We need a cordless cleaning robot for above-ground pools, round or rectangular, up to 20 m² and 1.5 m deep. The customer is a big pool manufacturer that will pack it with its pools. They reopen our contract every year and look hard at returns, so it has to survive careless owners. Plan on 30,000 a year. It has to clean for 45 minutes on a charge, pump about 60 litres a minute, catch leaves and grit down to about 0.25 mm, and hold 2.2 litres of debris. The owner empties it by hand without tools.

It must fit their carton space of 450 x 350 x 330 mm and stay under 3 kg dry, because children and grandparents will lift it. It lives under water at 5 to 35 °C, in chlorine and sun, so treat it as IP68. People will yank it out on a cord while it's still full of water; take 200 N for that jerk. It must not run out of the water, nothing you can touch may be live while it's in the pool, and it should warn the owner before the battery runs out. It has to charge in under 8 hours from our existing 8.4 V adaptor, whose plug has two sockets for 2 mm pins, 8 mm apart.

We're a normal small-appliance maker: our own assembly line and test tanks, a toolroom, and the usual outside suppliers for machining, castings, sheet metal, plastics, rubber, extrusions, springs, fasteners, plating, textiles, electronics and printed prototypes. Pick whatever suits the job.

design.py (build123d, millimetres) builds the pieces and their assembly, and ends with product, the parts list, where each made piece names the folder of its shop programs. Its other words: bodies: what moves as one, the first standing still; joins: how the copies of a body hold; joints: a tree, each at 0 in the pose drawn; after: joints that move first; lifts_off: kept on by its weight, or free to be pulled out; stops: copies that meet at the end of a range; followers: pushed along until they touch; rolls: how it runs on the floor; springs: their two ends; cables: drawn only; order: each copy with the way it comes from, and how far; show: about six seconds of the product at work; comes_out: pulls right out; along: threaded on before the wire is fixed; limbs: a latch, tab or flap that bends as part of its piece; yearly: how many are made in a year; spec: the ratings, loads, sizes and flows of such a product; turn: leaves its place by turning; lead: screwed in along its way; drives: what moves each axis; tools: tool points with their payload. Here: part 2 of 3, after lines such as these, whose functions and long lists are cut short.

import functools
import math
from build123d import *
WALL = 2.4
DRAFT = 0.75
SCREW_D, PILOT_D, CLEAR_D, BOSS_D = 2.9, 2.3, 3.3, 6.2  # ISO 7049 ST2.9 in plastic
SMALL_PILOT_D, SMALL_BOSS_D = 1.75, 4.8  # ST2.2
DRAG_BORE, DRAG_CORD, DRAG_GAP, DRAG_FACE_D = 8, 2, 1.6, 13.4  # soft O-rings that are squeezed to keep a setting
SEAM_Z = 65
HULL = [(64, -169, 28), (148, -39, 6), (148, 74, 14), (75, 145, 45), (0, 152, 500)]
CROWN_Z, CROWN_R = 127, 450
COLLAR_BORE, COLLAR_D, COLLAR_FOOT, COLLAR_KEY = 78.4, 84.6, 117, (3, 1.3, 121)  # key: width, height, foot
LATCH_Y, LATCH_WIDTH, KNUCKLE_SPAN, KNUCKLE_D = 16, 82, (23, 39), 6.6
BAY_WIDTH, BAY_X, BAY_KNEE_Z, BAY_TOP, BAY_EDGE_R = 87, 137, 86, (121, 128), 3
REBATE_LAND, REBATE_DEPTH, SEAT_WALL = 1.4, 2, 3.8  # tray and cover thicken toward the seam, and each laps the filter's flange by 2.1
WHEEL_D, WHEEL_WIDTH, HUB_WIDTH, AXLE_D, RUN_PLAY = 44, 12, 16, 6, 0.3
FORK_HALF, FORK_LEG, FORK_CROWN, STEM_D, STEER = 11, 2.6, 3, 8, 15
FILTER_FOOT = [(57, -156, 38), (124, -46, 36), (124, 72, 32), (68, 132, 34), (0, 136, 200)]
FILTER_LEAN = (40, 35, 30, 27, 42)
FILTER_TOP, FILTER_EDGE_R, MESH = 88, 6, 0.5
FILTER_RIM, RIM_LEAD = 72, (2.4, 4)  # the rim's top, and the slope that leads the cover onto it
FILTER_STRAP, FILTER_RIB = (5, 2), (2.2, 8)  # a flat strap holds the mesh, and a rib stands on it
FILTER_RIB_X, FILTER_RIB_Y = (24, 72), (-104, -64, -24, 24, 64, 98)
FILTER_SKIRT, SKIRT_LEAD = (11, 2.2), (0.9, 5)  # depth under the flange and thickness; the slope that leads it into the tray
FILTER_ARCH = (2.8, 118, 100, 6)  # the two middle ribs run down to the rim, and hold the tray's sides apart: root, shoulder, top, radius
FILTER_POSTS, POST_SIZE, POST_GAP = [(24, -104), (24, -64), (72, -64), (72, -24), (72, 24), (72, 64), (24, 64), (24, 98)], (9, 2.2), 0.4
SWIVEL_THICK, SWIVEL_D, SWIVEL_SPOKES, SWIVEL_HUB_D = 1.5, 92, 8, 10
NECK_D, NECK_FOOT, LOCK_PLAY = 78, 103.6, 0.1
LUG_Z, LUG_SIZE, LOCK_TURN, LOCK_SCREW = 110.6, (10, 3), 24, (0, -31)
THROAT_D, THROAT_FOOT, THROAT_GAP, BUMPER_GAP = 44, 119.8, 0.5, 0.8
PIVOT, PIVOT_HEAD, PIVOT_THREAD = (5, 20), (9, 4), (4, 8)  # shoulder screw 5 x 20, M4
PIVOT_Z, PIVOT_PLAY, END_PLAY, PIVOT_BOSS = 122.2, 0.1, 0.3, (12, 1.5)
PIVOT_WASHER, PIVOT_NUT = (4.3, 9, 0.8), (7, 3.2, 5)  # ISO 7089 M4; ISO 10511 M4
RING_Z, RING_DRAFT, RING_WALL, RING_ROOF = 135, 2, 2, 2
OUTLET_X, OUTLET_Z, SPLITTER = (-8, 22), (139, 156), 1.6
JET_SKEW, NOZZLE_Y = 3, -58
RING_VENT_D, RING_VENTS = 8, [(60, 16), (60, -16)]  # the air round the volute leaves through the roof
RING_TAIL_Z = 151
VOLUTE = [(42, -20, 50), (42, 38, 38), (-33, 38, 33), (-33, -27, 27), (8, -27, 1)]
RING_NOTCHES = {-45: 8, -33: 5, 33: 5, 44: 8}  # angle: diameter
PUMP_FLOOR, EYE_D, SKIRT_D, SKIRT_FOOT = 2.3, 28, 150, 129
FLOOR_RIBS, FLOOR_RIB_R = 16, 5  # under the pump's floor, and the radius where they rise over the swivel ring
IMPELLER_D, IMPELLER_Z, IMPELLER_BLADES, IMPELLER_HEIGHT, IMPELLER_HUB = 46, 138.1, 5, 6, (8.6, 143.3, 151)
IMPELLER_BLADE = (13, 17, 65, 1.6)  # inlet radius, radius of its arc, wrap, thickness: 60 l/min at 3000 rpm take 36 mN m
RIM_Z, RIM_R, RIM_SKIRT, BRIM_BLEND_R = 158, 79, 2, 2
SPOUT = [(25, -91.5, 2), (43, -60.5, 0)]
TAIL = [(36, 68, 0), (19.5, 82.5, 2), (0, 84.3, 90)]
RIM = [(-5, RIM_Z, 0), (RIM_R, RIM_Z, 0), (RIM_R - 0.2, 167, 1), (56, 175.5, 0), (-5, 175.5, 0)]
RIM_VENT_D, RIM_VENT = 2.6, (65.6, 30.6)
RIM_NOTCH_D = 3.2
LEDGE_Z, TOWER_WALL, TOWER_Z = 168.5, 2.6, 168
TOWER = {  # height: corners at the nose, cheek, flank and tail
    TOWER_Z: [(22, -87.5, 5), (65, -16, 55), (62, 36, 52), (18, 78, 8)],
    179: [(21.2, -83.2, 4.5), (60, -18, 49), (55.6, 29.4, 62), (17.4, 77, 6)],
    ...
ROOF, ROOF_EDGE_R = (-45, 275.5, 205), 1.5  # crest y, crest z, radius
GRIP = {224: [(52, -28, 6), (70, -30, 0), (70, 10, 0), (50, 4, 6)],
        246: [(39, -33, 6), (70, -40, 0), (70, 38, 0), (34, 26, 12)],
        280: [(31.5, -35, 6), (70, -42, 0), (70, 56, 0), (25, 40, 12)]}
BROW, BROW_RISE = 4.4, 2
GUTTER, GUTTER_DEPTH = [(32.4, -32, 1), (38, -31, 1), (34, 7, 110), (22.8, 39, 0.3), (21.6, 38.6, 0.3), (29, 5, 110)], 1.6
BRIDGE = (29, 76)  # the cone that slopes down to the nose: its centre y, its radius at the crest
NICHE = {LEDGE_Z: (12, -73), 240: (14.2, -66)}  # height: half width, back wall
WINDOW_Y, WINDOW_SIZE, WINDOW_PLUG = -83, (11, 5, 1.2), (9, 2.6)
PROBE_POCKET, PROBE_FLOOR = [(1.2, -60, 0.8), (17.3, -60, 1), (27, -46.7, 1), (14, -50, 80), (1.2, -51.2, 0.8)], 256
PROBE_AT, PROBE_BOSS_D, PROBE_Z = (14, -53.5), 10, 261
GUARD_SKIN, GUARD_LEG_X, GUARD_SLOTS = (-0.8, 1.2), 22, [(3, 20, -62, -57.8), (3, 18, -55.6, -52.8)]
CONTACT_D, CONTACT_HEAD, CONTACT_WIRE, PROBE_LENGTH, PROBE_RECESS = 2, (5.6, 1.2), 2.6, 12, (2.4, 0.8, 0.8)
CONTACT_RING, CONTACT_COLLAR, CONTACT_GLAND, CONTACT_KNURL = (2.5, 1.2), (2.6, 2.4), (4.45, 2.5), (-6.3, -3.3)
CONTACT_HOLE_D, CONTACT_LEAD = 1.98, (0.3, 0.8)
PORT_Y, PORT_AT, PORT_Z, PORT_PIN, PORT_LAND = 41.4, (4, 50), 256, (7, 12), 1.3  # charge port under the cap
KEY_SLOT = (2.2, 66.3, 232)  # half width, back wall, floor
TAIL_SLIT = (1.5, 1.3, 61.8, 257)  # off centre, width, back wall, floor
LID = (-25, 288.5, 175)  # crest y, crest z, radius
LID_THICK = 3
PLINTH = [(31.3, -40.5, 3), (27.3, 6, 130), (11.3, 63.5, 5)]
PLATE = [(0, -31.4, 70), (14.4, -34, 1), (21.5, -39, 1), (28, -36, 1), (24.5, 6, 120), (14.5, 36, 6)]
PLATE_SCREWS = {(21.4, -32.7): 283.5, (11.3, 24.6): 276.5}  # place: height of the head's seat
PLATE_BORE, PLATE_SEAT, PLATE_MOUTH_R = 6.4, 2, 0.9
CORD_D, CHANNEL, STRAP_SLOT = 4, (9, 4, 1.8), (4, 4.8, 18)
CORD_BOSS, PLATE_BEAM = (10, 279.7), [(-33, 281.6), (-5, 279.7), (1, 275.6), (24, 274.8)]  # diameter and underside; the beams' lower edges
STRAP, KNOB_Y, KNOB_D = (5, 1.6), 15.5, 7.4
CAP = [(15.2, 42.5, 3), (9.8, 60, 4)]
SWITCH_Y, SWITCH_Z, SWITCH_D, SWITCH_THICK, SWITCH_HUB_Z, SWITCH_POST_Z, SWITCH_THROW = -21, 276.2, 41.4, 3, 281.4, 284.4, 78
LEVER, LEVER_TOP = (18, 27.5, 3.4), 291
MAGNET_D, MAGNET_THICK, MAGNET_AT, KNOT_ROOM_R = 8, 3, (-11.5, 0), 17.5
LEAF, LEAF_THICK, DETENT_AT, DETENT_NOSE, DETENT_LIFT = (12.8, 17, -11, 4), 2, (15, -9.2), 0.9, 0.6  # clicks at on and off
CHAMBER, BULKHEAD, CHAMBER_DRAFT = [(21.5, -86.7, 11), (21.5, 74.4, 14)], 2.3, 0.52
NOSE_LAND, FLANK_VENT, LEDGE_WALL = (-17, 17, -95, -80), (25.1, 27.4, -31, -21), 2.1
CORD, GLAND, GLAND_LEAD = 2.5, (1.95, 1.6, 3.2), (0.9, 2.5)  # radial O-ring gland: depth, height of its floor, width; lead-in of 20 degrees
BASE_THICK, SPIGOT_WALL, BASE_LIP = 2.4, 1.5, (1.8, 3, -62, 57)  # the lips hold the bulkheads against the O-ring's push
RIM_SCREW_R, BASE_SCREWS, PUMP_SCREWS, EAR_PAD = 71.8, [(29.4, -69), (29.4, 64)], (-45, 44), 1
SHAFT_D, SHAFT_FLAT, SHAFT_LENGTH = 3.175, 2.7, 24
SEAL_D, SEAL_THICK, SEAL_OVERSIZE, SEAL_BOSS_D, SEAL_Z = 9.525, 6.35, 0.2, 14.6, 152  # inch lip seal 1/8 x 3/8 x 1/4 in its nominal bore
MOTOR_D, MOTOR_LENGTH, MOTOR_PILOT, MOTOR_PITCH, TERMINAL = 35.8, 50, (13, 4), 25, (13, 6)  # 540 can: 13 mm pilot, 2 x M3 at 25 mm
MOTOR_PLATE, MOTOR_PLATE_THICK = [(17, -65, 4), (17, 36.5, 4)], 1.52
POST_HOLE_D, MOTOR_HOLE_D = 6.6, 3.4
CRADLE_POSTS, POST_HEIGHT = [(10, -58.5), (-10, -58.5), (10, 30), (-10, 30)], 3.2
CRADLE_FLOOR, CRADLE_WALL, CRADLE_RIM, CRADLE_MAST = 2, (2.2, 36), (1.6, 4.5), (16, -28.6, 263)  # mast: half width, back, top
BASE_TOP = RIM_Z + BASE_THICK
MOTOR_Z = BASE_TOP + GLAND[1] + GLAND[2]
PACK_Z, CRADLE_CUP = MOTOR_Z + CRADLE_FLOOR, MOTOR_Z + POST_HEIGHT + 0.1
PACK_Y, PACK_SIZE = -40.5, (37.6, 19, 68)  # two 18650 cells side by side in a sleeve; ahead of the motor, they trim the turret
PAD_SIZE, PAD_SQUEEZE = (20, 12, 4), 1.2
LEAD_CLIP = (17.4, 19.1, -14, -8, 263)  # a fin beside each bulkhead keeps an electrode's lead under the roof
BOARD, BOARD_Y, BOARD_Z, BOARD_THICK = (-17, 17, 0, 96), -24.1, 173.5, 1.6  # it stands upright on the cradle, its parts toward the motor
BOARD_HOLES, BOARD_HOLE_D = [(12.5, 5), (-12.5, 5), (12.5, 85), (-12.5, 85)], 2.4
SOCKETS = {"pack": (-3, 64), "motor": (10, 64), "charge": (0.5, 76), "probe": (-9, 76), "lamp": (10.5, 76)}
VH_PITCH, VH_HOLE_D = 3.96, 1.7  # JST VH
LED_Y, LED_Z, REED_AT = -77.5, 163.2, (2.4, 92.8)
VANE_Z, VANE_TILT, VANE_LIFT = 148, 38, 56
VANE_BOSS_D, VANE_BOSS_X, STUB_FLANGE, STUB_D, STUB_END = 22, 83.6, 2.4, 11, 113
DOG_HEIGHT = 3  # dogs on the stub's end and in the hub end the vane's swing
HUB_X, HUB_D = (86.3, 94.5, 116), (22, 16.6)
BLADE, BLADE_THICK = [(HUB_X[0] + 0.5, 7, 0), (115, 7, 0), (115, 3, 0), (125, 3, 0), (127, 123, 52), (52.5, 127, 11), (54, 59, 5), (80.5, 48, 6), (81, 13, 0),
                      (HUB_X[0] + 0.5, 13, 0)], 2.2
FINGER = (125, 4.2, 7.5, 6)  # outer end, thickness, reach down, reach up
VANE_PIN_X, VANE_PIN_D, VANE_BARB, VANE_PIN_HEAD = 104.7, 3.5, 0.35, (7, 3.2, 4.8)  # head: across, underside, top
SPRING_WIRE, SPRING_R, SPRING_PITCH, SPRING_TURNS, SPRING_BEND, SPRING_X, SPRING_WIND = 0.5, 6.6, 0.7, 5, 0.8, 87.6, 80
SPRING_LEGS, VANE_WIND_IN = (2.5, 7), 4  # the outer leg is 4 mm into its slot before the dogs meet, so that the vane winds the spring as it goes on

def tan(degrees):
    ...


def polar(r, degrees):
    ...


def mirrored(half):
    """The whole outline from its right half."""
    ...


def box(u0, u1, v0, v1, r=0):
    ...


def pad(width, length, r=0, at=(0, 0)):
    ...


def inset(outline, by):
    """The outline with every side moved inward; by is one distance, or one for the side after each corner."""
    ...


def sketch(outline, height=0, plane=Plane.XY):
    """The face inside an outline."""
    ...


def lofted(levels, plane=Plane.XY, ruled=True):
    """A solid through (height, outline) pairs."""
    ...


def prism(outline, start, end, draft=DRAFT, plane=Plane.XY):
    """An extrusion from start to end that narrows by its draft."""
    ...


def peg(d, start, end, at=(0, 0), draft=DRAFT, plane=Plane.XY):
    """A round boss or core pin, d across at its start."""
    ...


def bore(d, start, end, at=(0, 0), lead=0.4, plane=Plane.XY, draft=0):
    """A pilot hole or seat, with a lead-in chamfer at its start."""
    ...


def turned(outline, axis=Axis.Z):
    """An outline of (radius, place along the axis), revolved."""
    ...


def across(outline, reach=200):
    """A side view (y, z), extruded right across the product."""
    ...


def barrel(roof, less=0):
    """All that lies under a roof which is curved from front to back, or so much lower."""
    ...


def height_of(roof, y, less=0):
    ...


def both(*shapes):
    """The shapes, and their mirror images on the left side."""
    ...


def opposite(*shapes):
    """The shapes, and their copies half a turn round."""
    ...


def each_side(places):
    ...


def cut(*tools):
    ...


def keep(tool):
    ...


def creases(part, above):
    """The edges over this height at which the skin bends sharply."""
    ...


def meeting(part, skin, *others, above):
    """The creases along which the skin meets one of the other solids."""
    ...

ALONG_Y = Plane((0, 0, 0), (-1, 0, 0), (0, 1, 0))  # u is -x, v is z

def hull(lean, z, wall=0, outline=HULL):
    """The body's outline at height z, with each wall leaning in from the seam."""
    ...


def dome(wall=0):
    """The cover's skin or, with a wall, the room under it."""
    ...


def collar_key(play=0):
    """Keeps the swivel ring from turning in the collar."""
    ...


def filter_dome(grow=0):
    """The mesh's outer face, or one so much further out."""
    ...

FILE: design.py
def make_filter_frame():
    """A flange that lies in the tray's rebate, a skirt that laps the tray's wall, a rim that leads the cover home, and ribs that back the mesh.
    Posts pass the pump's suction on to the cover, and so keep the roof clear of the inlet."""
    (width, thick), (web, depth), (lead, lead_height) = FILTER_STRAP, FILTER_RIB, RIM_LEAD
    edge, rim, foot, top = REBATE_LAND + 0.25, SEAT_WALL + 0.3, SEAM_Z - REBATE_DEPTH, FILTER_TOP + depth
    (drop, skirt_wall), (ease, ease_height), (root, shoulder, crest, shoulder_r) = FILTER_SKIRT, SKIRT_LEAD, FILTER_ARCH
    hem, span = foot - drop, BAY_X - rim - lead - 0.4

    def grid(wide):
        return [pad(wide, 400, at=at) for at in each_side((x, 0) for x in FILTER_RIB_X)] + [pad(400, wide, at=(0, y)) for y in FILTER_RIB_Y]

    def within(*levels):
        bay = box(BAY_X, 170, LATCH_Y - BAY_WIDTH / 2, LATCH_Y + BAY_WIDTH / 2, 5)
        return lofted([(z, inset(mirrored(HULL), by)) for z, by in levels]) - both(lofted([(z, inset(bay, -by)) for z, by in levels]))
    with BuildPart() as straps:
        add([prism(o, SEAM_Z - 1, top, 2) for o in grid(width + 1.6)] + [prism(pad(400, 400), SEAM_Z - 1, SEAM_Z + 4, 0)])
        keep(filter_dome(thick))
    with BuildPart() as ribs:
        add([prism(o, FILTER_TOP - FILTER_EDGE_R, top + 1, 0.6) for o in grid(web + 0.2)])
        keep(lofted([(z, hull(FILTER_LEAN, z, 0.6 - thick, FILTER_FOOT)) for z in (SEAM_Z, top)]))
    with BuildPart() as arches:
        add([prism(pad(400, root, at=(0, y)), SEAM_Z - 1, crest + 1, 0.6) for y in sorted(FILTER_RIB_Y, key=abs)[:2]])
        keep(prism(mirrored([(span, SEAM_Z - 1, 0), (span, FILTER_RIM, 0), (shoulder, crest, shoulder_r)]), -200, 200, 0, Plane.XZ))
    with BuildPart() as skirt:
        add(within((hem, rim + ease), (hem + ease_height, rim + (drop - ease_height) * tan(DRAFT)), (foot, rim)))
        cut(within((hem, rim + skirt_wall - drop * tan(DRAFT)), (foot, rim + skirt_wall)))
    with BuildPart() as posts:
        add([prism(pad(*size, at=at), FILTER_TOP + 1, CROWN_Z, 0.55) for at in each_side(FILTER_POSTS) for size in (POST_SIZE, POST_SIZE[::-1])])
        keep(dome(WALL).moved(Pos(0, 0, -POST_GAP)))
    with BuildPart() as frame:
        add(within((SEAM_Z, rim), (FILTER_RIM - lead_height, rim + 0.1), (FILTER_RIM, rim + lead)))
        cut(within((SEAM_Z, rim + lead + 1.2), (FILTER_RIM, rim + lead + 1)))
        add(within((foot, edge), (SEAM_Z, edge)))
        add([skirt.part, straps.part, ribs.part, arches.part, posts.part])
        cut(filter_dome(), prism(hull(FILTER_LEAN, SEAM_Z, 0, FILTER_FOOT), foot, SEAM_Z, 0))
    return frame.part


# ================================================================ swivel and pump

def make_swivel_ring(drilled=True):
    """Locked in the cover's collar. Its spokes carry the turret's pivot and guard the impeller; its web closes the suction room round the pump's throat."""
    neck, throat, hub, top = NECK_D / 2, THROAT_D / 2 + THROAT_GAP, SWIVEL_HUB_D / 2, CROWN_Z + SWIVEL_THICK
    hub_foot = PIVOT_Z - PIVOT[1] + END_PLAY
    spoke = [(hub - 1, hub_foot + 0.5, 0), (hub + 4, hub_foot + 0.5, 0), (neck - 1.5, LUG_Z + LUG_SIZE[1] + 1.4, 0), (neck - 1.5, THROAT_FOOT + 1, 0),
             (throat - 0.1, THROAT_FOOT + 1, 0), (throat - 0.1, THROAT_FOOT - BUMPER_GAP, 0), (hub - 1, THROAT_FOOT - BUMPER_GAP, 0)]
    with BuildPart() as ring:
        add(turned([(throat, THROAT_FOOT, 0), (neck - WALL - 0.1, THROAT_FOOT, 0), (neck - WALL + 0.1, NECK_FOOT, 0), (neck - 0.8, NECK_FOOT, 0),
                    (neck - 0.2, NECK_FOOT + 0.8, 0), (neck + 0.05, CROWN_Z, 0), (SWIVEL_D / 2, CROWN_Z, 0), (SWIVEL_D / 2, top, 0.4), (neck - WALL + 0.2, top, 0),
                    (neck - WALL, PIVOT_Z - 0.2, 1), (throat + 0.5, PIVOT_Z - 0.2, 0), (throat, PIVOT_Z - 0.7, 0)]))
        add(turned([(0, hub_foot, 0), (hub - 0.2, hub_foot, 0), (hub, THROAT_FOOT - BUMPER_GAP, 0), (hub - 0.1, PIVOT_Z - 1, 0), (hub - 1.2, PIVOT_Z, 0), (0, PIVOT_Z, 0)]))
        with PolarLocations(0, SWIVEL_SPOKES):
            add(prism(spoke, -2, 2, 0, Plane.XZ) & prism(pad(NECK_D, 2.1), THROAT_FOOT + 1, hub_foot, 0.55))
        add([peg(BOSS_D, NECK_FOOT, THROAT_FOOT + 1, LOCK_SCREW, -0.6), collar_key()])
        cut(*opposite(bayonet() - peg(NECK_D - 2 * WALL - 1, NECK_FOOT - 2, THROAT_FOOT, draft=0)))
        cut(bore(PIVOT[0] - 0.4, hub_foot, PIVOT_Z, lead=0.6, draft=0.6), bore(PILOT_D, NECK_FOOT, NECK_FOOT + 10, LOCK_SCREW), peg(3, NECK_FOOT + 12, PIVOT_Z, LOCK_SCREW, -0.6))
        if drilled:
            cut(peg(PIVOT[0] + PIVOT_PLAY, hub_foot, PIVOT_Z, draft=0))
    return ring.part


def make_locking_plate():
    """Twists onto the swivel ring's neck under the cover, and is secured by one screw."""
    hole, top, foot = NECK_D / 2 + 0.1, COLLAR_FOOT - LOCK_PLAY, NECK_FOOT - WALL
    with BuildPart() as plate:
        add(turned([(hole, foot, 0), (hole + WALL - 0.2, foot, 0.6), (hole + WALL, top - WALL, 0), (SWIVEL_D / 2, top - WALL, 0), (SWIVEL_D / 2, top, 0),
                    (hole + 0.8, top, 0), (hole + 0.2, top - 0.6, 0)]))
        with BuildSketch(Plane.XY.offset(foot)):
            add(sketch(mirrored([(6, -hole - 0.8, 0), (4, LOCK_SCREW[1] + 4, 3.5)])))
            with Locations(LOCK_SCREW):
                Circle(CLEAR_D / 2, mode=Mode.SUBTRACT)
        extrude(amount=WALL)
        add(opposite(prism(box(hole - 2.6, hole + 1, -LUG_SIZE[0] / 2, LUG_SIZE[0] / 2), LUG_Z, LUG_Z + LUG_SIZE[1], 0)))
    return plate.part


def teardrop(less, start, end, draft):
    """The pump's outline: a circle with the spout in front."""
    return peg(2 * (RIM_R - less), start, end, draft=draft) + prism(inset(mirrored(SPOUT), less), start, end, draft)


def rim_places(angles):
    return each_side([polar(RIM_SCREW_R, a) for a in angles])


RING_INSIDE = (RIM_Z - RING_Z) * tan(RING_DRAFT) + RING_WALL
PUMP_FLOOR_Z = RING_Z + PUMP_FLOOR
THROAT_RIB = [(PIVOT_BOSS[0] / 2 - 0.4, PIVOT_Z + PIVOT_WASHER[2] + PIVOT_BOSS[1] + PIVOT_NUT[2]), (EYE_D / 2 - 0.2, RING_Z + 1.4)]  # its upper edge, from boss to eye


def bayonet():
    """The L-shaped slot in the swivel ring's neck that takes one lug of the locking plate."""
    entry, half = -NECK_D / 2 * math.sin(math.radians(LOCK_TURN)), LUG_SIZE[0] / 2
    top, mouth_z = LUG_Z + LUG_SIZE[1] + 0.3, NECK_FOOT - 1
    slot = [(half + 0.1, LUG_Z, 0), (half + 0.1, top, 0), (entry - half - 1, top, 0), (entry - half - 1, mouth_z, 0),
            (entry + half + 1, mouth_z, 0), (entry + half + 1, LUG_Z - 0.5, 0), (entry + half + 3, LUG_Z, 0)]
    return prism(slot, 22, 200, 0, Plane.YZ)


def make_bottom_plate():
    """The pump's floor, with the eye, a dished skirt, and the throat in which four ribs hold the pivot's boss.
    Outside the throat the ribs spread a pull on the turret, and come down on the swivel ring at a knock."""
    throat, (boss_d, boss_floor), seat = THROAT_D / 2, PIVOT_BOSS, PIVOT_Z + PIVOT_WASHER[2]
    bumper, ((_, boss_top), (_, lip)) = CROWN_Z + SWIVEL_THICK + BUMPER_GAP, THROAT_RIB
    outer = [(throat - 1, RING_Z + 1, 0), (throat - 1, seat, 0), (NECK_D / 2 - 11, seat, 0), (NECK_D / 2 - 4.4, bumper, FLOOR_RIB_R), (SKIRT_D / 2 - 14, bumper, 0),
             (SKIRT_D / 2 - 7.5, RING_Z, 0), (SKIRT_D / 2 - 7.5, RING_Z + 1, 0)]
    inner = [(boss_d / 2 - 1, seat + 0.2, 0), (throat - 1, seat + 0.2, 0), (throat - 1, lip, 0), *((r, z, 0) for r, z in THROAT_RIB[::-1]), (boss_d / 2 - 1, boss_top, 0)]
    slab = prism(pad(SKIRT_D, WALL), lip, PIVOT_Z, 0.55)
    with BuildPart() as plate:
        add(teardrop(RING_INSIDE + 0.2, RING_Z, PUMP_FLOOR_Z, 0))
        add(turned([(SKIRT_D / 2 - 4.2, RING_Z, 0), (SKIRT_D / 2 - 4.1, SKIRT_FOOT, 0), (SKIRT_D / 2 - 2.4, SKIRT_FOOT, 1), (SKIRT_D / 2, RING_Z, 0)]))
        add(turned([(throat - 2.3, RING_Z, 0), (throat - 2.1, THROAT_FOOT, 0), (throat - 0.4, THROAT_FOOT, 0), (throat, THROAT_FOOT + 0.4, 0), (throat + 0.15, RING_Z, 0)]))
        cut(turned([(0, RING_Z, 0), (EYE_D / 2 + 1.2, RING_Z, 0), (EYE_D / 2, lip, 0), (EYE_D / 2, PUMP_FLOOR_Z, 0), (0, PUMP_FLOOR_Z, 0)]))
        with PolarLocations(0, FLOOR_RIBS):
            add(prism(outer, -2, 2, 0, Plane.XZ) & slab)
        with PolarLocations(0, 4, 45):
            add(prism(inner, -2, 2, 0, Plane.XZ) & slab)
        add(peg(boss_d, boss_top, seat - PIVOT_WASHER[2] / 2))
        with BuildSketch(Plane.XY.offset(seat + boss_floor)):
            RegularPolygon(PIVOT_NUT[0] / 2 - 0.04, 6, major_radius=False)
        extrude(amount=PIVOT_NUT[2], taper=-0.6, mode=Mode.SUBTRACT)
        cut(peg(PIVOT_THREAD[0] + 0.1, seat, seat + boss_floor, draft=0), peg(PIVOT_WASHER[1] + 0.1, seat, PIVOT_Z, draft=0))
        cut(*(tool for at in rim_places(PUMP_SCREWS) for tool in (peg(7, RING_Z, SKIRT_FOOT - 1, at, -DRAFT), peg(CLEAR_D, RING_Z, PUMP_FLOOR_Z, at, 0))))
    return plate.part


def radial(angle):
    """The upright plane that looks outward at this angle."""
    return Plane((0, 0, 0), (*polar(1, angle + 90), 0), (*polar(1, angle), 0))


def nozzle(x, y, r=0):
    """The corner at y on a wall of the skewed nozzle that meets the outlet's inner face at x."""
    return x + (y - SPOUT[0][1] - RING_INSIDE) * tan(JET_SKEW), y, r


def make_pump_ring():
    """The volute, the two-part outlet and the boss for the vane's stub."""
    ceiling, splitter = RIM_Z - RING_ROOF, sum(OUTLET_X) / 2
    spout_y, axis = SPOUT[0][1], (0, VANE_Z)
    passage = [nozzle(OUTLET_X[1], -95), nozzle(OUTLET_X[1], NOZZLE_Y, 30), *VOLUTE, nozzle(OUTLET_X[0], NOZZLE_Y, 30), nozzle(OUTLET_X[0], -95)]
    left, right, inner_face = splitter - SPLITTER / 2, splitter + SPLITTER / 2, spout_y + RING_INSIDE
    blade = [(left, inner_face, 0), (left, spout_y + 1.1, 0), nozzle(right, spout_y + 1.1), nozzle(right, NOZZLE_Y - 2), nozzle(left, NOZZLE_Y - 2)]
    outlet = [(-y, box(nozzle(OUTLET_X[0] + 0.3, y)[0], OUTLET_X[1] - 0.5, *OUTLET_Z, 1)) for y in (spout_y - 1, inner_face + 1)]
    with BuildPart() as ring:
        add(prism(mirrored(TAIL), RIM_Z, RING_TAIL_Z, RING_DRAFT) - prism(inset(mirrored(TAIL), RING_WALL), RING_TAIL_Z, RIM_Z, 0.6))
        add(teardrop(0, RIM_Z, RING_Z, RING_DRAFT))
        add(peg(VANE_BOSS_D, RIM_R - 3, VANE_BOSS_X, axis, DRAFT, Plane.YZ) & prism(pad(200, 40), RING_Z, RIM_Z, 0))
        cut(teardrop(RING_INSIDE, RING_Z, ceiling, 0.6))
        volute = prism(inset(passage, -1.7), PUMP_FLOOR_Z, ceiling + 1, -0.6) - prism(passage, PUMP_FLOOR_Z, ceiling + 1, 0.6)
        add(volute & teardrop(RING_INSIDE - 1, RING_Z, RIM_Z, 0))
        add([peg(BOSS_D + 0.2, PUMP_FLOOR_Z, ceiling + 1, at, -0.6) for at in rim_places(PUMP_SCREWS)])
        add(both(*(prism(box(RIM_SCREW_R, RIM_R - 1.6, -2.4, 2.4), PUMP_FLOOR_Z, ceiling + 1, -0.6).rotate(Axis.Z, a) for a in PUMP_SCREWS)))
        cut(lofted(outlet, Plane.XZ))
        add(prism(blade, PUMP_FLOOR_Z, ceiling + 1, -0.6))
        cut(peg(SEAL_BOSS_D + 0.3, RIM_Z, ceiling, draft=0), *(peg(7.2, RIM_Z, ceiling, at, 0) for at in each_side(BASE_SCREWS)))
        cut(*(peg(RING_VENT_D, RIM_Z, ceiling, at, 0) for at in each_side(RING_VENTS)))
        cut(*(peg(CLEAR_D + 0.4, RIM_Z, PUMP_FLOOR_Z, at, 0.55) for at in rim_places(PUMP_SCREWS)))
        cut(*both(*(peg(d, RIM_R - RING_INSIDE - 0.1, RIM_R + 1, (0, RING_Z), 0, radial(a)) for a, d in RING_NOTCHES.items())))
        # Keyed seat of the stub
        cut(peg(16, VANE_BOSS_X, RIM_R - 0.5, axis, DRAFT, Plane.YZ) - [peg(BOSS_D, VANE_BOSS_X, 70, axis, -DRAFT, Plane.YZ),
                                prism(box(-1, 1, VANE_Z - 10, VANE_Z), VANE_BOSS_X, 70, -DRAFT, Plane.YZ)])
        cut(bore(PILOT_D, VANE_BOSS_X, RIM_R - RING_INSIDE - 1, axis, plane=Plane.YZ))
    return ring.part


def shaft_section(play, start, end):
    """The motor shaft with its flat."""
    return peg(SHAFT_D + play, start, end, draft=0) & prism(box(-3, SHAFT_FLAT - SHAFT_D / 2 + play / 2, -3, 3), start, end, 0)


def make_impeller():
    """Half open, with backward-curved blades; it turns clockwise seen from above. Its blades' edges lie on z = 0.
    The shaft's flat drives it, and it sits between the end of the flat and a clip."""
    r, (hub_d, hub_foot, hub_top) = IMPELLER_D / 2, IMPELLER_HUB
    foot, top = hub_foot - IMPELLER_Z, hub_top - IMPELLER_Z
    inlet, bend, wrap, thick = IMPELLER_BLADE
    with BuildPart() as impeller:
        add(turned([(0, foot, 0), (hub_d / 2 - 0.8, foot, 0), (hub_d / 2, IMPELLER_HEIGHT, 0), (r, IMPELLER_HEIGHT, 0), (r, IMPELLER_HEIGHT + 2, 0),
                    (hub_d / 2, IMPELLER_HEIGHT + 2, 1), (hub_d / 2 - 0.2, top, 0), (0, top, 0)]))
        with BuildSketch(Plane.XY.offset(IMPELLER_HEIGHT)):
            with BuildLine(mode=Mode.PRIVATE):
                camber = RadiusArc(polar(inlet, 0), polar(r - thick / 2 - 0.1, wrap), -bend)
            with PolarLocations(0, IMPELLER_BLADES):
                SlotArc(camber, thick)
        extrude(amount=-IMPELLER_HEIGHT, taper=DRAFT)
        cut(shaft_section(0.06, foot, top), peg(SHAFT_D + 0.8, top, top - 0.4, draft=45) & prism(box(-3, SHAFT_FLAT - SHAFT_D / 2, -3, 3), foot, top, 0))
    return impeller.part


# ================================================================ turret

SEAL_BORE = mirrored(CHAMBER)
SEAL_LINE = inset(SEAL_BORE, GLAND[0] / 2)


def grips(grow=0):
    """The finger scoops under the brows."""
    return both(lofted([(z, inset(o, -grow)) for z, o in GRIP.items()], ruled=False))


def niche(grow=0):
    """The tall recess in the nose."""
    return lofted([(z - min(grow, LEDGE_WALL) * (z == LEDGE_Z), box(-half - grow, half + grow, -110, back + grow, 1.5 + grow)) for z, (half, back) in NICHE.items()])


@functools.cache
def tower(wall=0):
    """The tower's skin or, with a wall, the room in it."""
    centre, radius = BRIDGE
    with BuildPart() as skin:
        add(lofted([(z, inset(mirrored(o), wall)) for z, o in TOWER.items()], ruled=False))
        keep(barrel(ROOF, wall))
        keep(peg(2 * (radius + ROOF[1] - RIM_Z - wall * math.sqrt(2)), RIM_Z, ROOF[1] + 5, (0, centre), 45))
        if not wall:
            fillet(creases(skin.part, TOWER_Z + 1), ROOF_EDGE_R)
    return skin.part


@functools.cache
def rim(wall=0):
    """The shell's brim or, with a wall, the flooded room under it."""
    side = RIM_SKIRT * bool(wall)
    profile = [(max(r, 0), z, c) for r, z, c in inset(RIM, [0, side, wall, wall, 0])]
    return turned(profile).fuse(*(prism(inset(mirrored(o), side), RIM_Z, LEDGE_Z - wall, 1.3) for o in (SPOUT, TAIL)))


def under_brows(less):
    """All that lies under the brows, whose undersides rise toward their edges."""
    y, top, radius = ROOF
    return Solid.make_cone(radius - less - 30 * tan(BROW_RISE), radius - less + 50 * tan(BROW_RISE), 80, Plane((0, y, top - radius), x_dir=(0, 0, -1), z_dir=(1, 0, 0)))


def lever_plane(side):
    """Level, centred on the switch's axis, with x along its lever at one end of the throw."""
    return Plane((0, SWITCH_Y, 0), (*polar(1, -90 + side * SWITCH_THROW / 2), 0), (0, 0, 1))


def plinth():
    """The fence that carries top plate and cap; the ends of its gap stop the switch lever."""
    top = LID[1] - LID_THICK
    corner = LEVER[2] / 2 / math.sin(math.radians(SWITCH_THROW / 2))
    gap = [(0, SWITCH_Y + corner, 0), (-30 * tan(SWITCH_THROW / 2), SWITCH_Y + corner - 30, 0), (30 * tan(SWITCH_THROW / 2), SWITCH_Y + corner - 30, 0)]
    with BuildPart() as fence:
        add(prism(mirrored(PLINTH), top, 236, -0.6))
        cut(prism(inset(mirrored(PLINTH), WALL - 0.3), top, 236, 0.6) - prism(box(-40, 40, PORT_Y, 80), top, 236, -0.6))
        cut(prism(inset(mirrored(CAP), PORT_LAND), 275, 236, 0.6))
        cut(prism(gap, SWITCH_Z - 1, top + 1, -0.6), prism(inset(gap, 0.01), SWITCH_Z - 1, 260))
        keep(barrel(LID, LID_THICK))
        cut(barrel(ROOF, TOWER_WALL / 2))
        off, width, back, floor = TAIL_SLIT
        cut(*both(prism(box(off - width / 2, off + width / 2, back, 70), floor, top, -0.6)))
    return fence.part


PLATE_PLACES = [(at, seat) for place, seat in PLATE_SCREWS.items() for at in each_side([place])]
CONTACTS = [(at, z) for place, z in ((PROBE_AT, PROBE_Z), (PORT_AT, PORT_Z)) for at in each_side([place])]
PACK_TOP, PAD_OUTLINE = PACK_Z + PACK_SIZE[2], pad(*PAD_SIZE[:2], 2)


def chamber(grow=0):
    """The room between the bulkheads or, grown, the bulkheads with it."""
    return prism(inset(SEAL_BORE, -grow), BASE_TOP, ROOF[1] + 1, -CHAMBER_DRAFT if grow else CHAMBER_DRAFT)


def flank_vents():
    return both(prism(box(*FLANK_VENT, 1), 268, ROOF[1] + 0.5, 0))


def detent_tooth(turn, tip, base):
    """A radial tooth with flanks of 45 degrees, this far round from the nose of the switch's leaf, about the switch's axis."""
    plane = radial(math.degrees(math.atan2(DETENT_AT[1], DETENT_AT[0])) + turn)
    r, high = math.hypot(*DETENT_AT), abs(tip - base)
    return prism(mirrored([(high + 0.15, base, 0), (0.15, tip, 0)]), r - 1.1, r + 1.1, 0, plane)

def make_turret_shell():
    slot_half, slot_y, slot_z = KEY_SLOT
    key_slot = box(-slot_half, slot_half, slot_y, 80, 0.6)
    probes, pins = each_side([PROBE_AT]), each_side([PORT_AT])
    window, plug = pad(*WINDOW_SIZE[:2], 1.2, (0, WINDOW_Y)), pad(*WINDOW_PLUG, 0.6, (0, WINDOW_Y))
    (flare, ramp), (gland_d, gland), (mouth, lead) = GLAND_LEAD, CONTACT_GLAND, CONTACT_LEAD
    with BuildPart() as hollow:
        add(tower(TOWER_WALL))
        cut(*grips(TOWER_WALL))
        cut(prism(inset(mirrored([(20, -66, 0), (*PROBE_POCKET[2][:2], 0), (0, -52.4, 80)]), -TOWER_WALL), PROBE_FLOOR - TOWER_WALL, ROOF[1] + 1, -DRAFT))
    with BuildPart() as dry:
        add([hollow.part, prism(pad(60, 200), BASE_TOP, TOWER_Z, 0)])
        keep(chamber())
        cut(niche(TOWER_WALL), prism(inset(key_slot, -WALL), slot_z - WALL, 255, -DRAFT))
        # Ribs that hold the pack down, clips for the leads, and backing for screws
        cut(*(prism(pad(1.6, PAD_SIZE[1] - 2, at=(x, PACK_Y)), PACK_TOP + PAD_SIZE[2] - PAD_SQUEEZE, ROOF[1], -0.6) for x in (-7, 0, 7)))
        cut(*both(prism(box(*LEAD_CLIP[:4]), LEAD_CLIP[4], ROOF[1], -0.6)))
        cut(*(peg(BOSS_D, 271, ROOF[1], at, -DRAFT) for at, _ in PLATE_PLACES if at[1] < 0))
    with BuildPart() as wet:
        add([hollow.part, rim(WALL), prism(inset(mirrored(TOWER[TOWER_Z]), TOWER_WALL), TOWER_Z, BASE_TOP + 1, -0.6)])
        cut(chamber(BULKHEAD), prism(box(*NOSE_LAND), BASE_TOP, TOWER_Z, -0.6))
        cut(*(peg(BOSS_D, BASE_TOP, 200, at, -DRAFT) for at in each_side(BASE_SCREWS)), *(peg(BOSS_D, RIM_Z, 180, at, -DRAFT) for at in rim_places(PUMP_SCREWS)))
    with BuildPart() as shell:
        add([tower(), rim()])
        fillet(meeting(shell.part, tower(), rim(), above=TOWER_Z + 0.2), BRIM_BLEND_R)
        cut(*both(grips()[0] & under_brows(BROW)))
        cut(*both(prism(GUTTER, 255, ROOF[1] + 1, -DRAFT) - barrel(ROOF, GUTTER_DEPTH)))
        add(plinth())
        cut(niche(), prism(key_slot, slot_z, 255, -DRAFT), *both(prism(PROBE_POCKET, PROBE_FLOOR, ROOF[1] + 1, -DRAFT)))
        cut(wet.part)
        cut(dry.part, *flank_vents())
        # The O-ring's lead-in
        cut(lofted([(BASE_TOP, inset(SEAL_BORE, -flare)), (BASE_TOP + ramp + 0.3, inset(SEAL_BORE, 0.3 * flare / ramp))]))
        add([peg(PROBE_BOSS_D, PROBE_FLOOR - 1, PROBE_Z, at) for at in probes])
        add(prism(pad(2 * PORT_AT[0] + gland_d + 4, gland_d + 4, 4, (0, PORT_AT[1])), PORT_Z, 245, -DRAFT) - barrel(ROOF, 1.3))
        add([peg(BOSS_D, seat - PLATE_SEAT, 255, at, -DRAFT) - barrel(ROOF, 1.3) for at, seat in PLATE_PLACES])
        add([peg(DRAG_FACE_D - 1.4, SWITCH_Z, ROOF[1] - 2.6, (0, SWITCH_Y), 0), peg(STEM_D, SWITCH_Z, SWITCH_POST_Z, (0, SWITCH_Y), 0.6)])
        # The leaf's nose sits behind one of these teeth at each end of the switch's throw
        beside = math.degrees((DETENT_LIFT + 0.4) / math.hypot(*DETENT_AT))
        add([detent_tooth(turn, SWITCH_Z - DETENT_NOSE + DETENT_LIFT, 272).moved(Pos(0, SWITCH_Y)) - barrel(ROOF, 1.3) for turn in (beside, SWITCH_THROW - beside)])
        cut(peg(STEM_D - 4, SWITCH_POST_Z, ROOF[1] - 1.2, (0, SWITCH_Y)))
        cut(*(bore(PILOT_D, seat - PLATE_SEAT, min(seat - 10.2, height_of(ROOF, at[1])), at) for at, seat in PLATE_PLACES))
        cut(*(bore(PILOT_D, BASE_TOP, 167.6, at) for at in each_side(BASE_SCREWS)), *(bore(PILOT_D, RIM_Z, 167.6, at) for at in rim_places(PUMP_SCREWS)))
        cut(*(peg(5.4, PROBE_FLOOR - TOWER_WALL, PROBE_Z - 6.4, at) for at in probes))
        for at, z in CONTACTS:
            cut(turned([(0, 0, 0), (gland_d / 2 + mouth, 0, 0), (gland_d / 2, -lead, 0), (gland_d / 2, -gland, 0), (CONTACT_COLLAR[0] / 2 + 0.1, -gland, 0),
                        (CONTACT_HOLE_D / 2, -gland - 0.7, 0), (CONTACT_HOLE_D / 2, -10, 0), (0, -10, 0)]).moved(Pos(*at, z)))
        cut(prism(window, LEDGE_Z - WINDOW_SIZE[2], LEDGE_Z + 1, 0), prism(plug, LEDGE_Z - TOWER_WALL, LEDGE_Z, 0))
        cut(*(peg(RIM_VENT_D, 164, 175, at, 0) for at in each_side([RIM_VENT, (RIM_VENT[0], -RIM_VENT[1])])))
        cut(*both(*(peg(RIM_NOTCH_D, RIM_R - 3, RIM_R + 1, (0, RIM_Z), 0, radial(a)) for a in (-24, 25)),
                  peg(RIM_NOTCH_D, 88.5, 93, (12, RIM_Z), 0, Plane.XZ), peg(RIM_NOTCH_D, 80, 86, (9, RIM_Z), 0, ALONG_Y)))
    return shell.part


def make_window():
    """The lens over the battery warning lamp; its face lies on z = 0."""
    width, length, thick = WINDOW_SIZE
    with BuildPart() as lens:
        with BuildSketch():
            RectangleRounded(width - 0.1, length - 0.1, 1.2)
        extrude(amount=-thick)
        with BuildSketch():
            RectangleRounded(WINDOW_PLUG[0] - 0.1, WINDOW_PLUG[1] - 0.1, 0.6)
        extrude(amount=-LEDGE_WALL)
    return lens.part


def contact_profile(above, below):
    """A headed pin as (radius, z), whose head bears on z = 0."""
    r, (head_d, head), (collar_d, collar) = CONTACT_D / 2, CONTACT_HEAD, CONTACT_COLLAR
    stem = [(r, head), (r, head + above - 0.4), (r - 0.4, head + above)] if above else []
    return [(0, -below), (r - 0.4, -below), (r, -below + 0.4), (r, -collar - 0.7), (collar_d / 2, -collar), (collar_d / 2, 0), (head_d / 2, 0), (head_d / 2, head - 0.3),
            (head_d / 2 - 0.3, head), *stem, (0, head + above)]


def cross(span, width):
    return [(*tuple(Vector(u, v).rotate(Axis.Z, turn))[:2], 0) for turn in (0, 90, 180, 270) for u, v in ((span / 2, -width / 2), (span / 2, width / 2), (width / 2, width / 2))]


def make_electrode():
    with BuildPart() as pin:
        add(turned([(r, z, 0) for r, z in contact_profile(0, PROBE_LENGTH)]))
        cut(prism(cross(*PROBE_RECESS[:2]), CONTACT_HEAD[1], CONTACT_HEAD[1] - PROBE_RECESS[2], 0))
    return pin.part


def make_electrode_guard():
    """A grid over both electrodes, glued into their pockets. Its legs stand on the pockets' floors, and it bridges the web between them."""
    (under, over), top = GUARD_SKIN, ROOF[1] + 1

    def nose(grow):
        return peg(2 * (BRIDGE[1] + ROOF[1] - RIM_Z + grow * math.sqrt(2)), RIM_Z, ROOF[1] + 5, (0, BRIDGE[0]), 45)
    with BuildPart() as guard:
        add(both(prism(inset(PROBE_POCKET, 0.1), PROBE_FLOOR, top, -DRAFT)))
        add(prism(box(-2, 2, PROBE_POCKET[0][1] + 0.5, PROBE_POCKET[-1][1] - 0.4), PROBE_FLOOR, top, 0) - nose(0.1))
        keep(nose(over))
        cut(prism(pad(2 * GUARD_LEG_X, 40, at=(0, PROBE_AT[1])), PROBE_FLOOR - 1, top, DRAFT) & nose(under))
        cut(*both(*(prism(box(*slot), top, PROBE_FLOOR, DRAFT) for slot in GUARD_SLOTS)))
    return guard.part


def make_charge_pin():
    with BuildPart() as pin:
        add(turned([(r, z, 0) for r, z in contact_profile(*PORT_PIN)]))
    return pin.part


def make_top_plate():
    width, start, depth = CHANNEL
    channel = box(-width / 2, width / 2, start, 50, 1)
    slot = box(-STRAP_SLOT[0] / 2, STRAP_SLOT[0] / 2, *STRAP_SLOT[1:], 0.8)
    (boss_d, boss_z), web = CORD_BOSS, 1.5
    beam = across([(y, z, 0) for y, z in PLATE_BEAM] + [(PLATE_BEAM[-1][0], LID[1], 0), (PLATE_BEAM[0][0], LID[1], 0)])
    with BuildPart() as plate:
        add(prism(mirrored(PLATE), LID[1], 268, -DRAFT))
        keep(barrel(LID))
        cut(barrel(LID, LID_THICK) - (prism(box(-width / 2 - 1.6, width / 2 + 1.6, start - 1.6, 50, 1), 268, LID[1], -DRAFT) - barrel(LID, LID_THICK + 0.8)))
        # The cord's knot bears on a boss; a cross rib and two beams carry its pull to the four screws
        add(both(prism([(x + side * web, y, 0) for side, way in ((1, 1), (-1, -1)) for x, y in list(PLATE_SCREWS)[::way]], LID[1], 268, 0.6) & beam & barrel(LID, 1)))
        add((peg(boss_d, boss_z, LID[1], draft=-DRAFT) + prism(pad(32, 2 * web - 0.2), boss_z + 0.1, LID[1], -0.6)) & barrel(LID, 1))
        add([peg(PLATE_BORE + 3, seat - PLATE_SEAT, LID[1], at, -DRAFT) & barrel(LID, 1) for at, seat in PLATE_PLACES])
        add((peg(DRAG_FACE_D, SWITCH_HUB_Z + DRAG_GAP, LID[1] - 1.5, (0, SWITCH_Y), -DRAFT) - peg(STEM_D + RUN_PLAY, SWITCH_HUB_Z, LID[1], (0, SWITCH_Y))))
        cut(prism(channel, 270, LID[1], -DRAFT) - barrel(LID, depth), prism(slot, 270, LID[1], -DRAFT), peg(CORD_D, boss_z, LID[1] + 1, draft=-DRAFT))
        cut(peg(CORD_D, height_of(LID, 0, 0.9), LID[1], draft=-45))
        cut(*(tool for at, seat in PLATE_PLACES for tool in (peg(PLATE_BORE, seat, LID[1] + 1, at, -2), peg(CLEAR_D, seat, seat - PLATE_SEAT, at, 0))))
        fillet([e for e in plate.faces().sort_by(SortBy.AREA)[-1].edges() if any(math.dist(tuple(e @ 0.5)[:2], at) < PLATE_BORE * 0.6 for at, _ in PLATE_PLACES)],
               PLATE_MOUTH_R)
    return plate.part


def make_charge_cap():
    """Plugs the charge port; the knob of its strap slides in the top plate's slot."""
    width, thick = STRAP
    floor = CHANNEL[2]
    plug = prism(inset(mirrored(CAP), PORT_LAND - 0.25), 275, 255, 0.6)
    hollow = prism(inset(mirrored(CAP), 2 * PORT_LAND), 275, 255, -0.6)
    knob_z = height_of(LID, KNOB_Y, floor)
    with BuildPart() as cap:
        add([prism(mirrored(CAP), 280, 255, -DRAFT), prism(box(-width / 2, width / 2, 55, 66, 1), 280, 255, -DRAFT)])
        cut(barrel(LID, LID_THICK) - (plug - hollow - barrel(LID, LID_THICK + 3)))
        add(prism(box(-width / 2, width / 2, KNOB_Y, CAP[0][1] + 1.5), 290, 260, -DRAFT) & barrel(LID, floor - thick) - barrel(LID, floor))
        keep(barrel(LID))
        add(prism(box(-width / 2 + 0.1, width / 2 - 0.1, 63.2, 65.9, 0.9), 262.4, 267.6))
        add(turned([(0, 0, 0), (KNOB_D / 2, 0, 0), (KNOB_D / 2 - 0.1, 3.4, 2.4), (0, 3.4, 0)]).moved(Pos(0, KNOB_Y, knob_z - 0.9)) - barrel(LID, floor))
        # Mushroom foot under the plate
        add(turned([(0, -5.4, 0), (1.2, -5.4, 0), (2.5, -3.4, 0), (2.5, -2.8, 0), (1.8, -2.8, 0), (1.8, 1, 0), (0, 1, 0)]).moved(Pos(0, KNOB_Y, knob_z)))
    return cap.part


def make_switch_disc():
    """Stands on z = 0, switched on: its magnet, potted under 1 mm of epoxy, then lies over the end of the board's reed switch; switched off, beside its middle."""
    inner, outer, thick = LEVER
    hub, top = SWITCH_HUB_Z - SWITCH_Z, LEVER_TOP - SWITCH_Z
    lever = Plane((0, 0, 0), lever_plane(-1).x_dir, (0, 0, 1))
    x0, x1, tip, root = LEAF
    with BuildPart() as disc:
        Cylinder(SWITCH_D / 2, SWITCH_THICK, align=(Align.CENTER, Align.CENTER, Align.MIN))
        chamfer(disc.edges().sort_by(Axis.Z)[-1], 0.5)
        # Room for the knot of the floating cord, and the detent's leaf
        cut(prism([(0, 0, 0), (*polar(40, -20), 0), (*polar(40, 50), 0), (*polar(40, 120), 0)], 0, SWITCH_THICK, 0) - peg(2 * KNOT_ROOM_R, 0, SWITCH_THICK, draft=0))
        cut(prism(box(x0 - 1.4, SWITCH_D, tip - 1.4, root, 0.6), 0, SWITCH_THICK, 0))
        add([prism(box(x0, x1, tip, root + 0.1), 0, LEAF_THICK, 0), detent_tooth(0, -DETENT_NOSE, 0)])
        add([peg(DRAG_FACE_D, SWITCH_THICK, hub), peg(MAGNET_D + 3, SWITCH_THICK, MAGNET_THICK + 2, MAGNET_AT)])
        add(prism([(inner, -thick / 2, 1.6), (outer, -thick / 2, 0.6), (outer, thick / 2, 0.6), (inner, thick / 2, 1.6)], 0, top, 0.6, lever))
        add(prism(box(-0.9, 0.9, -SWITCH_D / 2 + 1, -11, 0.6), SWITCH_THICK, SWITCH_THICK + 0.8, 0))
        cut(bore(STEM_D + RUN_PLAY, 0, hub, draft=0.6), bore(MAGNET_D + 0.25, MAGNET_THICK + 2, 1, MAGNET_AT, 0.3, draft=0.6))
        cut(prism(box(inner + 1.8, outer - 2, -0.55, 0.55, 0.4), top, top - 2, 0, lever))
    return disc.part


def make_chamber_base():
    """Closes the dry chamber from below: a taper that centres it, the O-ring's spigot, seats in line for the shaft seal and the motor's pilot,
    posts and ribs for the motor plate, and a saddle for the lamp."""
    (depth, floor, _), (flare, ramp), (lip, lip_height, lip_from, lip_to) = GLAND, GLAND_LEAD, BASE_LIP
    wall_x, plate_z, pilot_z = CHAMBER[0][0] + BULKHEAD + 0.1, MOTOR_Z - MOTOR_PLATE_THICK, MOTOR_Z - MOTOR_PILOT[1] - 0.3
    lip_section = [(wall_x, RIM_Z, 0), (wall_x + lip, RIM_Z, 0), (wall_x + lip - 0.1, BASE_TOP + lip_height, 0), (wall_x + 0.7, BASE_TOP + lip_height, 0),
                   (wall_x + 0.05, BASE_TOP + lip_height - 1.2, 0), (wall_x, BASE_TOP, 0)]
    with BuildPart() as base:
        add(prism(inset(SEAL_BORE, -BULKHEAD - 0.2), RIM_Z, BASE_TOP, 0))
        add(both(prism(lip_section, -lip_to, -lip_from, 0, Plane.XZ), *(prism(box(15, x + 3.6, y - 3.8, y + 3.8, 3.5), RIM_Z, BASE_TOP, 0) for x, y in BASE_SCREWS)))
        add(lofted([(BASE_TOP + z, inset(SEAL_BORE, 0.1 - flare * (1 - z / ramp))) for z in (0, floor)]))
        add(prism(inset(SEAL_BORE, depth), BASE_TOP + floor, MOTOR_Z, 0.55))
        cut(prism(inset(SEAL_BORE, depth + SPIGOT_WALL), BASE_TOP, MOTOR_Z, -0.6))
        add([peg(6.8, RIM_Z, RIM_Z - EAR_PAD, at, 5) for at in each_side(BASE_SCREWS)])
        add([peg(SEAL_BOSS_D, RIM_Z, SEAL_Z), peg(MOTOR_PILOT[0] + 4, BASE_TOP, plate_z - 0.1)])
        add([peg(BOSS_D, MOTOR_Z + POST_HEIGHT, BASE_TOP, at, -DRAFT) for at in CRADLE_POSTS])
        add([prism(pad(2 * (CHAMBER[0][0] - depth - 1), 1.5, at=(0, y)), plate_z, BASE_TOP, -DRAFT) for y in (CRADLE_POSTS[0][1], -22, 14, CRADLE_POSTS[-1][1])])
        add(prism(pad(6.4, 2.2, at=(0, LED_Y - 2.3)), LED_Z + 1, BASE_TOP, -DRAFT))
        cut(peg(3.05, LED_Y, LED_Y - 4, (0, LED_Z), 0, ALONG_Y), prism(pad(3.05, 4, at=(0, LED_Y - 2.3)), LED_Z, LED_Z + 2, 0))
        cut(bore(SEAL_D, SEAL_Z, SEAL_Z + SEAL_THICK, lead=0.6), bore(MOTOR_PILOT[0] + 0.05, plate_z - 0.1, pilot_z), peg(SHAFT_D + 1.5, RIM_Z, MOTOR_Z, draft=0))
        cut(*(bore(PILOT_D + 0.05, MOTOR_Z + POST_HEIGHT, BASE_TOP - 0.3, at, 0.3, draft=0.55) for at in CRADLE_POSTS))
        cut(*(peg(CLEAR_D, RIM_Z - EAR_PAD, BASE_TOP, at, 0) for at in each_side(BASE_SCREWS)))
    return base.part


MOTOR_SCREWS = each_side([(MOTOR_PITCH / 2, 0)])
MOTOR_PLATE_HOLES = [(MOTOR_PILOT[0] + 0.3, (0, 0)), *((MOTOR_HOLE_D, at) for at in MOTOR_SCREWS), *((POST_HOLE_D, at) for at in CRADLE_POSTS)]


def make_motor_plate():
    """Lies on z = 0. It takes the motor's screws, so that none pierces the base, and spreads the motor's heat."""
    with BuildPart() as plate:
        with BuildSketch():
            add(sketch(mirrored(MOTOR_PLATE)))
            for d, at in MOTOR_PLATE_HOLES:
                with Locations(at):
                    Circle(d / 2, mode=Mode.SUBTRACT)
        extrude(amount=MOTOR_PLATE_THICK)
    return plate.part


def mast_windows():
    """In the cradle's floor, under the board's bosses."""
    return [prism(box(u - 2.8, u + 2.8, CRADLE_MAST[1] + 0.5, BOARD_Y + 0.5), MOTOR_Z, BOARD_Z + 1, 0.55) for u, _ in BOARD_HOLES[:2]]


def make_cradle():
    """Clamps the motor plate to the base and closes the O-ring's gland; it carries the pack in a pocket and the board on a mast."""
    (wall, height), (rim_wall, rim_height), (mast_half, mast_y, mast_top) = CRADLE_WALL, CRADLE_RIM, CRADLE_MAST
    floor = inset(SEAL_BORE, 0.2)
    pocket = pad(PACK_SIZE[0] + 0.3, PACK_SIZE[1] + 0.3, 9.3, (0, PACK_Y))
    side, front, nose = PACK_SIZE[0] / 2 + 0.6, PACK_Y - PACK_SIZE[1] / 2 - wall - 0.15, NICHE[LEDGE_Z][1] + 5
    mast = [(mast_y + 0.9, PACK_Z, 0), (mast_y, mast_top, 0), (mast_y - 1.6, mast_top, 0), (mast_y - 2.7, PACK_Z, 0)]
    with BuildPart() as cradle:
        add(prism(floor, MOTOR_Z, PACK_Z + rim_height, 1))
        cut(prism(inset(floor, rim_wall), PACK_Z, PACK_Z + rim_height, -1), prism(box(-30, 30, -100, nose), MOTOR_Z + 1, PACK_Z + rim_height, -1),
            prism(box(-30, 30, front + 3, mast_y), PACK_Z, PACK_Z + rim_height, -1))
        add(prism(mirrored([(side, front, 10), (side, PACK_Y + 4, 0), (mast_half - 1, mast_y - 0.5, 0)]), PACK_Z, PACK_Z + height, 0.55))
        add(across(mast) & prism(pad(2 * mast_half + 1.8, 100), PACK_Z, mast_top, 0.55))
        add([peg(SMALL_BOSS_D, BOARD_Y, mast_y - 1, (u, BOARD_Z + v), -DRAFT, ALONG_Y) for u, v in BOARD_HOLES])
        add([peg(POST_HOLE_D + 3.2, PACK_Z, CRADLE_CUP + CRADLE_FLOOR, at) for at in CRADLE_POSTS])
        cut(prism(pocket, PACK_Z, mast_top, -0.55), prism(pad(2 * side + 0.2, 13, at=(0, PACK_Y)), PACK_Z, PACK_Z + height, -0.55))
        cut(peg(MOTOR_D + 1.2, MOTOR_Z, PACK_Z, draft=0), prism(box(-3.5, 3.5, WINDOW_Y, nose + 4, 1), MOTOR_Z, PACK_Z, 0))
        cut(*mast_windows())
        cut(*(tool for at in CRADLE_POSTS for tool in (bore(POST_HOLE_D, MOTOR_Z, CRADLE_CUP, at, draft=DRAFT), peg(CLEAR_D, CRADLE_CUP, CRADLE_CUP + CRADLE_FLOOR, at, 0))))
        cut(*(bore(SMALL_PILOT_D, BOARD_Y, BOARD_Y - 5.5, (u, BOARD_Z + v), 0.3, ALONG_Y) for u, v in BOARD_HOLES))
    return cradle.part


def make_board():
    """Underside on z = 0; it is fitted upright, with its x along the robot's -x and its y upward."""
    x0, x1, y0, y1 = BOARD
    with BuildPart() as board:
        with BuildSketch():
            with Locations(((x0 + x1) / 2, (y0 + y1) / 2)):
                Rectangle(x1 - x0, y1 - y0)
            with Locations(*BOARD_HOLES):
                Circle(BOARD_HOLE_D / 2, mode=Mode.SUBTRACT)
            for name, pins in (("pack", 3), ("motor", 2)):
                with Locations(SOCKETS[name]):
                    with GridLocations(VH_PITCH, 0, pins, 1):
                        Circle(VH_HOLE_D / 2, mode=Mode.SUBTRACT)
        extrude(amount=BOARD_THICK)
    return board.part


def make_pack_pad():
    with BuildPart() as foam:
        with BuildSketch():
            add(sketch(PAD_OUTLINE))
        extrude(amount=PAD_SIZE[2])
    return foam.part


# ================================================================ vane

SPRING_TIP = SPRING_X + SPRING_PITCH * SPRING_TURNS + SPRING_BEND + SPRING_LEGS[1]


def stub_slot():
    """The sector in which the vane's pin swings, clear of its ends."""
    edge, half = VANE_PIN_D / 2, VANE_LIFT / 2 + 3
    apex = edge / math.sin(math.radians(half))
    sector = [(-out, side * (apex + out) * tan(half), 0) for out, side in ((1.5, -1), (1.5, 1), (40, 1), (40, -1))]
    return prism(sector, VANE_PIN_X - edge - VANE_BARB - 0.15, VANE_PIN_X + edge + VANE_BARB + 0.15, 0, Plane.YZ)


def dog_sectors(angle, start, plane):
    """Two opposite sectors about the vane's axis, in line with its pin."""
    return [prism([(0, 0, 0), (*polar(20, turn - angle / 2), 0), (*polar(20, turn + angle / 2), 0)], start, start + DOG_HEIGHT, 0, plane) for turn in (0, 180)]


def make_vane_stub():
    """Along x. The pin runs in its slot, whose middle looks toward -y; it is fitted turned by half the vane's lift."""
    r, floor = STUB_D / 2, VANE_BOSS_X + STUB_FLANGE
    fitted = Plane.YZ.rotated((VANE_LIFT / 2, 0, 0))
    with BuildPart() as stub:
        add(turned([(CLEAR_D / 2, VANE_BOSS_X, 0), (6, VANE_BOSS_X, 0), (6.1, VANE_BOSS_X - 3, 0), (7.5, VANE_BOSS_X - 3, 0), (7.9, VANE_BOSS_X - 2.4, 0),
                    (7.9, VANE_BOSS_X, 0), (HUB_D[0] / 2, VANE_BOSS_X, 0), (HUB_D[0] / 2, floor, 0),
                    (r + 0.1, floor, 0), (r - 0.15, STUB_END - 0.6, 0), (r - 0.7, STUB_END, 0), (3.4, STUB_END, 0), (3.1, floor, 0), (CLEAR_D / 2, floor, 0)], Axis.X))
        cut(prism(box(-1.15, 1.15, -10, -4), VANE_BOSS_X - 4, VANE_BOSS_X, 0, fitted), peg(1.1, VANE_BOSS_X - 4, floor, (-SPRING_BEND, -SPRING_R), 0, fitted))
        cut(stub_slot(), *dog_sectors(90 + VANE_LIFT / 2, STUB_END - DOG_HEIGHT, Plane.YZ))
    return stub.part


def make_vane(drilled=True):
    """Hub along x, blade flat toward -y; it is fitted turned up by its tilt."""
    (start, step, end), (wide, narrow) = HUB_X, (d / 2 for d in HUB_D)
    hole, floor = (STUB_D + RUN_PLAY) / 2, STUB_END + 0.4
    reach, thick, down, up = FINGER
    fitted = Plane.YZ.rotated((VANE_TILT, 0, 0))
    with BuildPart() as vane:
        add(turned([(0, start, 0), (wide, start, 0), (wide - 0.1, step, 0.6), (narrow, step, 0), (narrow - 0.25, end, 1.5), (0, end, 0)], Axis.X))
        add(prism([(x, -s, r) for x, s, r in BLADE], -BLADE_THICK / 2, BLADE_THICK / 2, 0))
        add([prism(box(-thick, 0, -down, up, 0.5), end - 1, reach, 0.6, fitted), prism(box(end - 1, reach - 0.2, -up - 1, -up + 1), 0, BLADE_THICK, 0)])
        cut(turned([(0, start, 0), (wide - 2.3, start, 0), (wide - 2.4, step - 2.2, 0), (hole + 0.6, step - 2.2, 0), (hole + 0.1, step - 1.6, 0),
                    (hole - 0.12, floor, 0), (0, floor, 0)], Axis.X))
        ring = turned(box(3.4, hole + 1, floor - DOG_HEIGHT, floor), Axis.X)
        add([ring & sector for sector in dog_sectors(90 - VANE_LIFT / 2, floor - DOG_HEIGHT, fitted)])
        # The slot for the spring's leg has a funnel
        cut(lofted([(x, box(SPRING_BEND - half, SPRING_BEND + half, -SPRING_R - 0.5, -4)) for x, half in ((step - 2.3, 1.6), (step - 0.6, 0.55), (SPRING_TIP + 0.7, 0.5))], fitted))
        if drilled:
            cut(peg(VANE_PIN_D, 3, wide, (VANE_PIN_X, 0), 0, Plane.XZ.rotated((VANE_TILT, 0, 0))))
    return vane.part


def make_vane_pin():
    """Its shoulder bears on z = 0. The split tip snaps through the hub's wall and runs in the stub's slot"""
    r, (head_d, under, top) = VANE_PIN_D / 2 - 0.03, VANE_PIN_HEAD
    ledge, tip = -3.05, -4.9
    with BuildPart() as pin:
        add(turned([(0, tip, 0), (r - 0.2, tip, 0), (r + VANE_BARB, ledge - 0.4, 0), (r + VANE_BARB, ledge, 0), (0, ledge, 0)]))
        keep(prism(pad(head_d, 2 * r), tip, 0, 0))
        add(turned([(0, ledge, 0), (r, ledge, 0), (r, 0, 0), (2.2, 0, 0), (2.3, under - 0.4, 0), (head_d / 2, under, 0), (head_d / 2 - 0.1, top, 0.8), (0, top, 0)]))
        cut(prism(box(-0.5, 0.5, tip - 1, 1.2, 0.4), -head_d, head_d, 0, Plane.XZ))
    return pin.part


def make_vane_spring():
    """A torsion coil about z with a leg along the axis at each end; it lifts the vane when the drag dies."""
    with BuildPart() as spring:
        with BuildLine() as wire:
            coil = Helix(SPRING_PITCH, SPRING_PITCH * SPRING_TURNS, SPRING_R)
            for end, way in ((0, -1), (1, 1)):
                knee = TangentArc(coil @ end, coil @ end + Vector(0, way, way) * SPRING_BEND, tangent=(coil % end) * way)
                Line(knee @ 1, knee @ 1 + (knee % 1) * SPRING_LEGS[end])
        path = wire.wire()
        with BuildSketch(Plane(path @ 0, z_dir=path % 0)):
            Circle(SPRING_WIRE / 2)
        sweep(path=path)
    return spring.part


# ================================================================ bought parts

def pan_screw(d, length, head_d, head, point):
    with BuildPart() as screw:
        add(turned([(0, -length, 0), (d / 2 - point / 2, -length, 0), (d / 2, -length + point, 0), (d / 2, 0, 0), (head_d / 2, 0, 0), (head_d / 2, 0.55 * head, 0),
                    (0.33 * head_d, head, 0), (0, head, 0)]))
        with BuildSketch(Plane.XY.offset(head)):
            Rectangle(d, d / 4)
            Rectangle(d / 4, d)
        extrude(amount=-0.6 * head, mode=Mode.SUBTRACT)
    return screw.part


def make_tapping_screw(length=9.5):
    return pan_screw(SCREW_D, length, 5.5, 2.4, 2.3)


def make_board_screw():
    return pan_screw(2.2, 6.5, 4.2, 1.8, 1.75)


def make_motor_screw():
    return pan_screw(3, 5, 5.6, 2.4, 0.7)


def make_pivot_screw():
    """A shoulder screw; the end of its shoulder lies on z = 0, and its thread points up."""
    (d, length), (head_d, head), (thread, tip) = PIVOT, PIVOT_HEAD, PIVOT_THREAD
    with BuildPart() as screw:
        add(turned([(0, -length - head, 0), (head_d / 2, -length - head, 0.6), (head_d / 2, -length, 0), (d / 2, -length, 0), (d / 2, 0, 0), (thread / 2, 0, 0),
                    (thread / 2, tip - 0.5, 0), (thread / 2 - 0.5, tip, 0), (0, tip, 0)]))
        with BuildSketch(Plane.XY.offset(-length - head)):
            RegularPolygon(1.25, 6, major_radius=False)
        extrude(amount=2.4, mode=Mode.SUBTRACT)
    return screw.part


def make_pivot_washer():
    hole, outside, thick = PIVOT_WASHER
    with BuildPart() as washer:
        add(turned(box(hole / 2, outside / 2, 0, thick)))
    return washer.part


def make_pivot_nut():
    flats, hexagon, height = PIVOT_NUT
    with BuildPart() as nut:
        with BuildSketch():
            RegularPolygon(flats / 2, 6, major_radius=False)
        extrude(amount=hexagon)
        add(peg(flats - 0.4, hexagon, height, draft=15))
        cut(peg(PIVOT_THREAD[0], 0, height, draft=0))
    return nut.part
